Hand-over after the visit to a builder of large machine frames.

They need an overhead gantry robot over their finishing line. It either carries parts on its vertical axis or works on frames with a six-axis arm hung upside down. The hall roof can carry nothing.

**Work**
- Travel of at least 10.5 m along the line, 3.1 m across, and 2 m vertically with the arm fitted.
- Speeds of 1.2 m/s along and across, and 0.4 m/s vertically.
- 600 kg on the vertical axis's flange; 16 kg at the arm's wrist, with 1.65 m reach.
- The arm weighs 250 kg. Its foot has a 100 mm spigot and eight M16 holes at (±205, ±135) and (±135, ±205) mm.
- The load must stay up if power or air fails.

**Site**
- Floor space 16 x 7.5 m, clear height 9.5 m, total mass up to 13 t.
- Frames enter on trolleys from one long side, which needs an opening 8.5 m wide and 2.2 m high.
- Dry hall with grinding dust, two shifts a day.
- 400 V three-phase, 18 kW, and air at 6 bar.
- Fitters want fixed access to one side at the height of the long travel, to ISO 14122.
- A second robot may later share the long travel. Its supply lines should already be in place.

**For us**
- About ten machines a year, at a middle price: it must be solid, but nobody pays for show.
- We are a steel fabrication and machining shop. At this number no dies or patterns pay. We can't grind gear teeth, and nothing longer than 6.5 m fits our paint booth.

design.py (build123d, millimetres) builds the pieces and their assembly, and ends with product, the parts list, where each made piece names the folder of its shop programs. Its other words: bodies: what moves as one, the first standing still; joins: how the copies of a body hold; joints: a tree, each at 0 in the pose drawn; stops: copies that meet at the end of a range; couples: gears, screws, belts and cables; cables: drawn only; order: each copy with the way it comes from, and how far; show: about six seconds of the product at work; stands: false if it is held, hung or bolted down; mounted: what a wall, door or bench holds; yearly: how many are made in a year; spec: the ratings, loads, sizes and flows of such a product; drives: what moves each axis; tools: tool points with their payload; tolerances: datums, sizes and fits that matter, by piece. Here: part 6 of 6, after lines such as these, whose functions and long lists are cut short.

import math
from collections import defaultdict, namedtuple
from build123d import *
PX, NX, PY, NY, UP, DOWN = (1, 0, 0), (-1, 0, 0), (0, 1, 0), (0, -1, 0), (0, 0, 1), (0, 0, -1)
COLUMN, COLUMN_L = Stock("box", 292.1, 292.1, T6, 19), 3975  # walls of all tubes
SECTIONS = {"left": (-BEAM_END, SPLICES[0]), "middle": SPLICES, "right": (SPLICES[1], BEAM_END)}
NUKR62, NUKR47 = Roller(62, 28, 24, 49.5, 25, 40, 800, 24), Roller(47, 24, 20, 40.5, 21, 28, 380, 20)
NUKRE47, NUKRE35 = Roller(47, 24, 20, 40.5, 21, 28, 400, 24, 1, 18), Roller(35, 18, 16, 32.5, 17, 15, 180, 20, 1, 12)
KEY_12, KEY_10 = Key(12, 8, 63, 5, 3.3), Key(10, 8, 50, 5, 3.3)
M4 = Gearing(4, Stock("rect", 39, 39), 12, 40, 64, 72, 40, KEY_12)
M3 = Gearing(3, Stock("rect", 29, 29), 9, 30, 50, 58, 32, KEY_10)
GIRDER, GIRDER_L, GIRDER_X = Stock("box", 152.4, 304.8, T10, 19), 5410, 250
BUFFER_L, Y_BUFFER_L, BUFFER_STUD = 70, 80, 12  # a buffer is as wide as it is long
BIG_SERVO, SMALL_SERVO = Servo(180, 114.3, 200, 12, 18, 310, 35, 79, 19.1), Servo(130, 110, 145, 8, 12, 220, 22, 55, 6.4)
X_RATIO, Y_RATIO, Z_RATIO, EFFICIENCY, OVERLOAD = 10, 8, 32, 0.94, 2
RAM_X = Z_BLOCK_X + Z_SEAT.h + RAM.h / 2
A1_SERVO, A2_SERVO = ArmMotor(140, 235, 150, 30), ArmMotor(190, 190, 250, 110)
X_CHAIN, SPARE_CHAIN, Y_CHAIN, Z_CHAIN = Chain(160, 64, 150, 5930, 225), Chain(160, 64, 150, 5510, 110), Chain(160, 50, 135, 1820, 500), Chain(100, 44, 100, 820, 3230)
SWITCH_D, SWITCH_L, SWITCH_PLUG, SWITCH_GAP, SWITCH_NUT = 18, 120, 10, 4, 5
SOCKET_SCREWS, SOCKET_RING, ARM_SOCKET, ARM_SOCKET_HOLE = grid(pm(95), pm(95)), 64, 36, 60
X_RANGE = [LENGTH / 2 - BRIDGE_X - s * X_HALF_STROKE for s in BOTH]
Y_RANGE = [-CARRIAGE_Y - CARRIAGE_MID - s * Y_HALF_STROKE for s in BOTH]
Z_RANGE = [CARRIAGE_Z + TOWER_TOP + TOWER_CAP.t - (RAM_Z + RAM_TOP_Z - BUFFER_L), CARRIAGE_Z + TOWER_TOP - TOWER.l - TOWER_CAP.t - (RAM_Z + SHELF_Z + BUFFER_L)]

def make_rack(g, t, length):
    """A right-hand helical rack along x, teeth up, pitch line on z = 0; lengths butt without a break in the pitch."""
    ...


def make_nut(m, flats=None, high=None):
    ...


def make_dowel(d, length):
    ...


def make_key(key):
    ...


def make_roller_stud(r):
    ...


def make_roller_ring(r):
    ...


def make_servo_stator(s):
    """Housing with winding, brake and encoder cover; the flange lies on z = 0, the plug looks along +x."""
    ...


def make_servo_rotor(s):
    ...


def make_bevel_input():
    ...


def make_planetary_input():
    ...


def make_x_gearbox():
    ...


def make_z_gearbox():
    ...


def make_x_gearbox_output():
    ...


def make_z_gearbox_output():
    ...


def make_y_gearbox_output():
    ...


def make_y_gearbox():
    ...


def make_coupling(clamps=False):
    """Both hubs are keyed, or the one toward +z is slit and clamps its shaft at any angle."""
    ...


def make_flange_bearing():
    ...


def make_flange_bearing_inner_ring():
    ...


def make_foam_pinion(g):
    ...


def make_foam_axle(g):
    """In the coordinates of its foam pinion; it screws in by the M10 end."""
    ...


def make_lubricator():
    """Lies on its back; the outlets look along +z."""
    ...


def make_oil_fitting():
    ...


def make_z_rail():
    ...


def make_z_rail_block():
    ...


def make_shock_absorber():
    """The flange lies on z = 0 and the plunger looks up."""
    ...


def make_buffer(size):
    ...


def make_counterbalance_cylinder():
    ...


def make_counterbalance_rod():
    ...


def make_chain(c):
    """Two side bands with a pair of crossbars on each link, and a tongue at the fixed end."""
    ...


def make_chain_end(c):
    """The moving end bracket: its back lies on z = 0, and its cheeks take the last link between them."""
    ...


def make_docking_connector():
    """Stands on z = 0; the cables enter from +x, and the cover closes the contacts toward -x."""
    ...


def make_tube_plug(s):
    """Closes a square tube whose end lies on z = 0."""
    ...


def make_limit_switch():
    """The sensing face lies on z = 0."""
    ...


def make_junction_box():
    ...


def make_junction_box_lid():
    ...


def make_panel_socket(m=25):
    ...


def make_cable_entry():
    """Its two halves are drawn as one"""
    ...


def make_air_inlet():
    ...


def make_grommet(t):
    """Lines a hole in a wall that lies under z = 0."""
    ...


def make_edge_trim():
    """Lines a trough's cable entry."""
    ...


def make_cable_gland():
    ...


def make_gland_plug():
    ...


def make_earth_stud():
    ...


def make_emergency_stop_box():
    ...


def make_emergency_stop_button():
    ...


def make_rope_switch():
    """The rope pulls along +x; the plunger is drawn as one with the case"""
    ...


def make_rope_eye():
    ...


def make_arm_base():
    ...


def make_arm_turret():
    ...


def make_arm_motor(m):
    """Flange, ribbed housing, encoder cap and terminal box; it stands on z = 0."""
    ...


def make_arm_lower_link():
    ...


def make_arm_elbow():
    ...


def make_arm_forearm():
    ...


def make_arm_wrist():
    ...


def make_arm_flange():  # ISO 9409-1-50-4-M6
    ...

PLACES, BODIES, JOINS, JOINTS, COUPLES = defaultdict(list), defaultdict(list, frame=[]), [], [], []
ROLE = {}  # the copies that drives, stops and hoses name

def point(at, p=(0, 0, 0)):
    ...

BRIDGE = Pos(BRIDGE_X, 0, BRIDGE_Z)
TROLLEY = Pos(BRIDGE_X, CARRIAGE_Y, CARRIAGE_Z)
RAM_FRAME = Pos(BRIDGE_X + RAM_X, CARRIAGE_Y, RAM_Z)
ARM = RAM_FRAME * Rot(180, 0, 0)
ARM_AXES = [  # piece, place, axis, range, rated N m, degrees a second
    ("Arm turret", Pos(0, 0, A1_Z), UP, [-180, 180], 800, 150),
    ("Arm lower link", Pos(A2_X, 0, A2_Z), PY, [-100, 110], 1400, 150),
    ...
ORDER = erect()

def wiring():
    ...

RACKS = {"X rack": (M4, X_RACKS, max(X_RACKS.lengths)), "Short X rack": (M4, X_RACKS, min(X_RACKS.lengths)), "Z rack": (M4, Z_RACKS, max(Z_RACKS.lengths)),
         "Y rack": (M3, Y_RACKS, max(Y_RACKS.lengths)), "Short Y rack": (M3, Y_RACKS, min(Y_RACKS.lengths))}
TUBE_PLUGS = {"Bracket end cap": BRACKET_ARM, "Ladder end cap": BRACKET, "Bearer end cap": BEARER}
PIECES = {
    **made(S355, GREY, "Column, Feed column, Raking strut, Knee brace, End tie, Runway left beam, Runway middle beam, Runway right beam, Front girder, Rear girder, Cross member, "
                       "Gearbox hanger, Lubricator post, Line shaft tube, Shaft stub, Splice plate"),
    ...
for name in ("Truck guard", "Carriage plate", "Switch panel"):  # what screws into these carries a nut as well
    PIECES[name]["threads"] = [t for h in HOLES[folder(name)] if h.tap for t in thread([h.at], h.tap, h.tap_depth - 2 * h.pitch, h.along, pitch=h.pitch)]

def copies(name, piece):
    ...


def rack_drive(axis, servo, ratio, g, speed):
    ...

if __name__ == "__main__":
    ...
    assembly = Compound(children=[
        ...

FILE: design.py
        *copies("Flange dowel", make_dowel(12, 30)),  # Flange dowel
        *copies("Key 12x8", make_key(KEY_12)),  # Key 12x8
        *copies("Key 10x8", make_key(KEY_10)),  # Key 10x8
        *copies("X rack", make_rack(*RACKS["X rack"])),  # X rack
        *copies("Short X rack", make_rack(*RACKS["Short X rack"])),  # Short X rack
        *copies("Y rack", make_rack(*RACKS["Y rack"])),  # Y rack
        *copies("Short Y rack", make_rack(*RACKS["Short Y rack"])),  # Short Y rack
        *copies("Z rack", make_rack(*RACKS["Z rack"])),  # Z rack
        *copies("Track roller 62 stud", make_roller_stud(NUKR62)),  # Track roller 62 stud
        *copies("Track roller 62 ring", make_roller_ring(NUKR62)),  # Track roller 62 ring
        *copies("Track roller 47 stud", make_roller_stud(NUKR47)),  # Track roller 47 stud
        *copies("Track roller 47 ring", make_roller_ring(NUKR47)),  # Track roller 47 ring
        *copies("Eccentric roller 47 stud", make_roller_stud(NUKRE47)),  # Eccentric roller 47 stud
        *copies("Eccentric roller 47 ring", make_roller_ring(NUKRE47)),  # Eccentric roller 47 ring
        *copies("Eccentric roller 35 stud", make_roller_stud(NUKRE35)),  # Eccentric roller 35 stud
        *copies("Eccentric roller 35 ring", make_roller_ring(NUKRE35)),  # Eccentric roller 35 ring
        *copies("Large servo stator", make_servo_stator(BIG_SERVO)),  # Large servo stator
        *copies("Large servo rotor", make_servo_rotor(BIG_SERVO)),  # Large servo rotor
        *copies("Small servo stator", make_servo_stator(SMALL_SERVO)),  # Small servo stator
        *copies("Small servo rotor", make_servo_rotor(SMALL_SERVO)),  # Small servo rotor
        *copies("X gearbox", make_x_gearbox()),  # X gearbox
        *copies("X gearbox input", make_bevel_input()),  # X gearbox input
        *copies("X gearbox output", make_x_gearbox_output()),  # X gearbox output
        *copies("Y gearbox", make_y_gearbox()),  # Y gearbox
        *copies("Y gearbox input", make_planetary_input()),  # Y gearbox input
        *copies("Y gearbox output", make_y_gearbox_output()),  # Y gearbox output
        *copies("Z gearbox", make_z_gearbox()),  # Z gearbox
        *copies("Z gearbox input", make_bevel_input()),  # Z gearbox input
        *copies("Z gearbox output", make_z_gearbox_output()),  # Z gearbox output
        *copies("Coupling", make_coupling()),  # Coupling
        *copies("Clamp coupling", make_coupling(clamps=True)),  # Clamp coupling
        *copies("Flange bearing", make_flange_bearing()),  # Flange bearing
        *copies("Flange bearing inner ring", make_flange_bearing_inner_ring()),  # Flange bearing inner ring
        *copies("Large greasing axle", make_foam_axle(M4)),  # Large greasing axle
        *copies("Large greasing pinion", make_foam_pinion(M4)),  # Large greasing pinion
        *copies("Small greasing axle", make_foam_axle(M3)),  # Small greasing axle
        *copies("Small greasing pinion", make_foam_pinion(M3)),  # Small greasing pinion
        *copies("Lubricator", make_lubricator()),  # Lubricator
        *copies("Oil fitting", make_oil_fitting()),  # Oil fitting
        *copies("Z rail", make_z_rail()),  # Z rail
        *copies("Z rail block", make_z_rail_block()),  # Z rail block
        *copies("Shock absorber", make_shock_absorber()),  # Shock absorber
        *copies("Buffer", make_buffer(BUFFER_L)),  # Buffer
        *copies("Y buffer", make_buffer(Y_BUFFER_L)),  # Y buffer
        *copies("Counterbalance cylinder", make_counterbalance_cylinder()),  # Counterbalance cylinder
        *copies("Counterbalance rod", make_counterbalance_rod()),  # Counterbalance rod
        *copies("X energy chain", make_chain(X_CHAIN)),  # X energy chain
        *copies("Parked energy chain", make_chain(SPARE_CHAIN)),  # Parked energy chain
        *copies("Y energy chain", make_chain(Y_CHAIN)),  # Y energy chain
        *copies("Chain end", make_chain_end(X_CHAIN)),  # Chain end
        *copies("Y chain end", make_chain_end(Y_CHAIN)),  # Y chain end
        *copies("Z energy chain", make_chain(Z_CHAIN)),  # Z energy chain
        *copies("Z chain end", make_chain_end(Z_CHAIN)),  # Z chain end
        *copies("Docking connector", make_docking_connector()),  # Docking connector
        *copies("Bracket end cap", make_tube_plug(TUBE_PLUGS["Bracket end cap"])),  # Bracket end cap
        *copies("Ladder end cap", make_tube_plug(TUBE_PLUGS["Ladder end cap"])),  # Ladder end cap
        *copies("Bearer end cap", make_tube_plug(TUBE_PLUGS["Bearer end cap"])),  # Bearer end cap
        *copies("Limit switch", make_limit_switch()),  # Limit switch
        *copies("Switch nut", make_nut(SWITCH_D, 24, SWITCH_NUT)),  # Switch nut
        *copies("Junction box", make_junction_box()),  # Junction box
        *copies("Junction box lid", make_junction_box_lid()),  # Junction box lid
        *copies("Servo socket", make_panel_socket()),  # Servo socket
        *copies("Signal socket", make_panel_socket()),  # Signal socket
        *copies("Arm socket", make_panel_socket(ARM_SOCKET)),  # Arm socket
        *copies("Arm data socket", make_panel_socket()),  # Arm data socket
        *copies("Cable entry", make_cable_entry()),  # Cable entry
        *copies("Cable gland", make_cable_gland()),  # Cable gland
        *copies("Gland plug", make_gland_plug()),  # Gland plug
        *copies("Earth stud", make_earth_stud()),  # Earth stud
        *copies("Edge trim", make_edge_trim()),  # Edge trim
        *copies("Grommet", make_grommet(COLUMN.wall)),  # Grommet
        *copies("Girder grommet", make_grommet(GIRDER.wall)),  # Girder grommet
        *copies("Air inlet", make_air_inlet()),  # Air inlet
        *copies("Emergency stop box", make_emergency_stop_box()),  # Emergency stop box
        *copies("Emergency stop button", make_emergency_stop_button()),  # Emergency stop button
        *copies("Rope switch", make_rope_switch()),  # Rope switch
        *copies("Rope eye", make_rope_eye()),  # Rope eye
        *copies("Arm base", make_arm_base()),  # Arm base
        *copies("Arm turret", make_arm_turret()),  # Arm turret
        *copies("Arm turret motor", make_arm_motor(A1_SERVO)),  # Arm turret motor
        *copies("Arm shoulder motor", make_arm_motor(A2_SERVO)),  # Arm shoulder motor
        *copies("Arm lower link", make_arm_lower_link()),  # Arm lower link
        *copies("Arm elbow", make_arm_elbow()),  # Arm elbow

        *copies("Arm forearm", make_arm_forearm()),  # Arm forearm
        *copies("Arm wrist", make_arm_wrist()),  # Arm wrist
        *copies("Arm flange", make_arm_flange()),  # Arm flange
    ])

product = {
    "name": "Overhead truss gantry robot",
    "yearly": 10,
    "pieces": PIECES,
    "bodies": dict(BODIES),
    "joins": JOINS,  # all welds are MAG fillet and butt welds
    "joints": [
        {"name": "X", "type": "slide", "on": "frame", "moves": "bridge", "at": point(BRIDGE), "axis": PX, "range": X_RANGE},
        {"name": "Y", "type": "slide", "on": "bridge", "moves": "carriage", "at": point(TROLLEY), "axis": PY, "range": Y_RANGE},
        {"name": "Z", "type": "slide", "on": "carriage", "moves": "ram", "at": point(TROLLEY, (RAM_X, 0, 0)), "axis": UP, "range": Z_RANGE},
        *JOINTS,
    ],
    "stops": [
        *[{"joint": "X", "at": end, "between": [ROLE["striker", 1, s], ROLE["shock", 1, s]]} for s, end in zip((-1, 1), X_RANGE)],
        *[{"joint": "Y", "at": end, "between": [ROLE["Y striker", s], ROLE["Y buffer", s]]} for s, end in zip((-1, 1), Y_RANGE)],
        *[{"joint": "Z", "at": end, "between": [ROLE["Z buffer", s], ROLE["Z striker", s]]} for s, end in zip((-1, 1), Z_RANGE)],
    ],
    "couples": sorted(COUPLES, key=lambda couple: "unit" in couple),
    "drives": [
        rack_drive("X", BIG_SERVO, X_RATIO, M4, 1200),
        rack_drive("Y", SMALL_SERVO, Y_RATIO, M3, 1200),
        rack_drive("Z", BIG_SERVO, Z_RATIO, M4, 400),
        *[{"joint": f"A{k + 1}", "by": [f"{ARM_AXES[k - 1][0] if k else 'Arm base'}-1", f"{piece}-1"], "rated": torque, "peak": OVERLOAD * torque, "speed": speed, "brake": True}
          for k, (piece, _, _, _, torque, speed) in enumerate(ARM_AXES)],
    ],
    "tools": [{"on": "Tool flange-1", "at": point(RAM_FRAME), "payload_kg": 600}, {"on": "Arm flange-1", "at": point(ARM * ARM_AXES[-1][1]), "payload_kg": 16}],
    # Supply, all from the floor cabinet (left out) through the sockets on the first feed column:
    #   400 V three-phase, 20 kVA, behind the cabinet's isolator, 40 A fuses and a breaker for each drive: X and Z servo drives 13 A rated, 26 A peak, Y drive 5 A and 10 A; one hybrid cable to each servo
    #     (4 x 2.5 mm2 for X and Z, 4 x 1.5 mm2 for Y) with a pair for its 24 V brake (1 A) and a pair for its absolute encoder.
    #   400 V, 8 A from the arm's controller: two cables of 12 x 1 mm2 for three motors and their brakes each, and an encoder bus cable, through all three chains and the ram.
    #   24 V, 2 A, with a 3 A fuse on each board: the signal cable to the bridge's board (X switches, two lubricators), and on to the carriage's board (Y and Z switches,
    #     lubricator, the safety catcher's 2 W valve); every channel has a core of its own back to the controller's input or safe output.
    #   Emergency stop: a button on each feed column and the walkway's pull rope, two NC channels through the signal sockets to the safety controller, which removes torque and drops all brakes.
    #     The ladder stands inside the cell's fence (left out), whose door joins that circuit; so do the axes' switches. The controller keeps the arm off floor and frame.
    #   The parked chain holds the same eight lines, from the second feed column's sockets to its covered docking connector; they stay dead until a second bridge is fitted.
    #   Earth: 10 mm2 to the stud on each feed column, and on through the frame's bare bolted faces; bridge, carriage and ram by their motors' earth cores.
    #   Air, 6 bar, from a receiver and relieving regulator by the cabinet: one tube to the rod side of the counterbalance cylinder, 4.3 kN, and from there to the catcher's valve.
    "cables": wiring(),  # their plugs, ties and clips are left out
    "order": ORDER,
    "show": [
        {"move": {"X": 2500, "Y": 1600}, "seconds": 3.5},
        {"move": {"Z": -900, "A2": 25, "A3": -40, "A5": -70}, "seconds": 3.5},
        {"move": {"Z": 500, "A2": 0, "A3": 0, "A5": -90}, "seconds": 4},
        {"move": {"X": 8000, "Y": 200, "A1": 90, "A6": 180}, "seconds": 6},
        {"move": {"Z": -700, "A2": 30, "A3": -45, "A4": 45, "A5": -70}, "seconds": 3.5},
        {"move": {"X": 0, "Y": 0, "Z": 0, "A1": 0, "A2": 0, "A3": 0, "A4": 0, "A5": 0, "A6": 0}, "seconds": 8},
    ],
    "tolerances": {"together": [["Y rail", "Y seat"], *[pair for name in SECTIONS for pair in (["Splice plate", f"Runway {name} beam"], ["X rail", f"{name.title()} rail seat"])]]},
    "stands": False,
    # grouted and bonded to the foundation; the anchors in the ladder's feet are left out
    "mounted": [f"{piece}-{k + 1}" for piece in ("Sole plate", "Anchor stud") for k in range(len(PLACES[piece]))],
    "spec": {"grams": 11_700_000, "volts": 400, "watts": 18000},
}
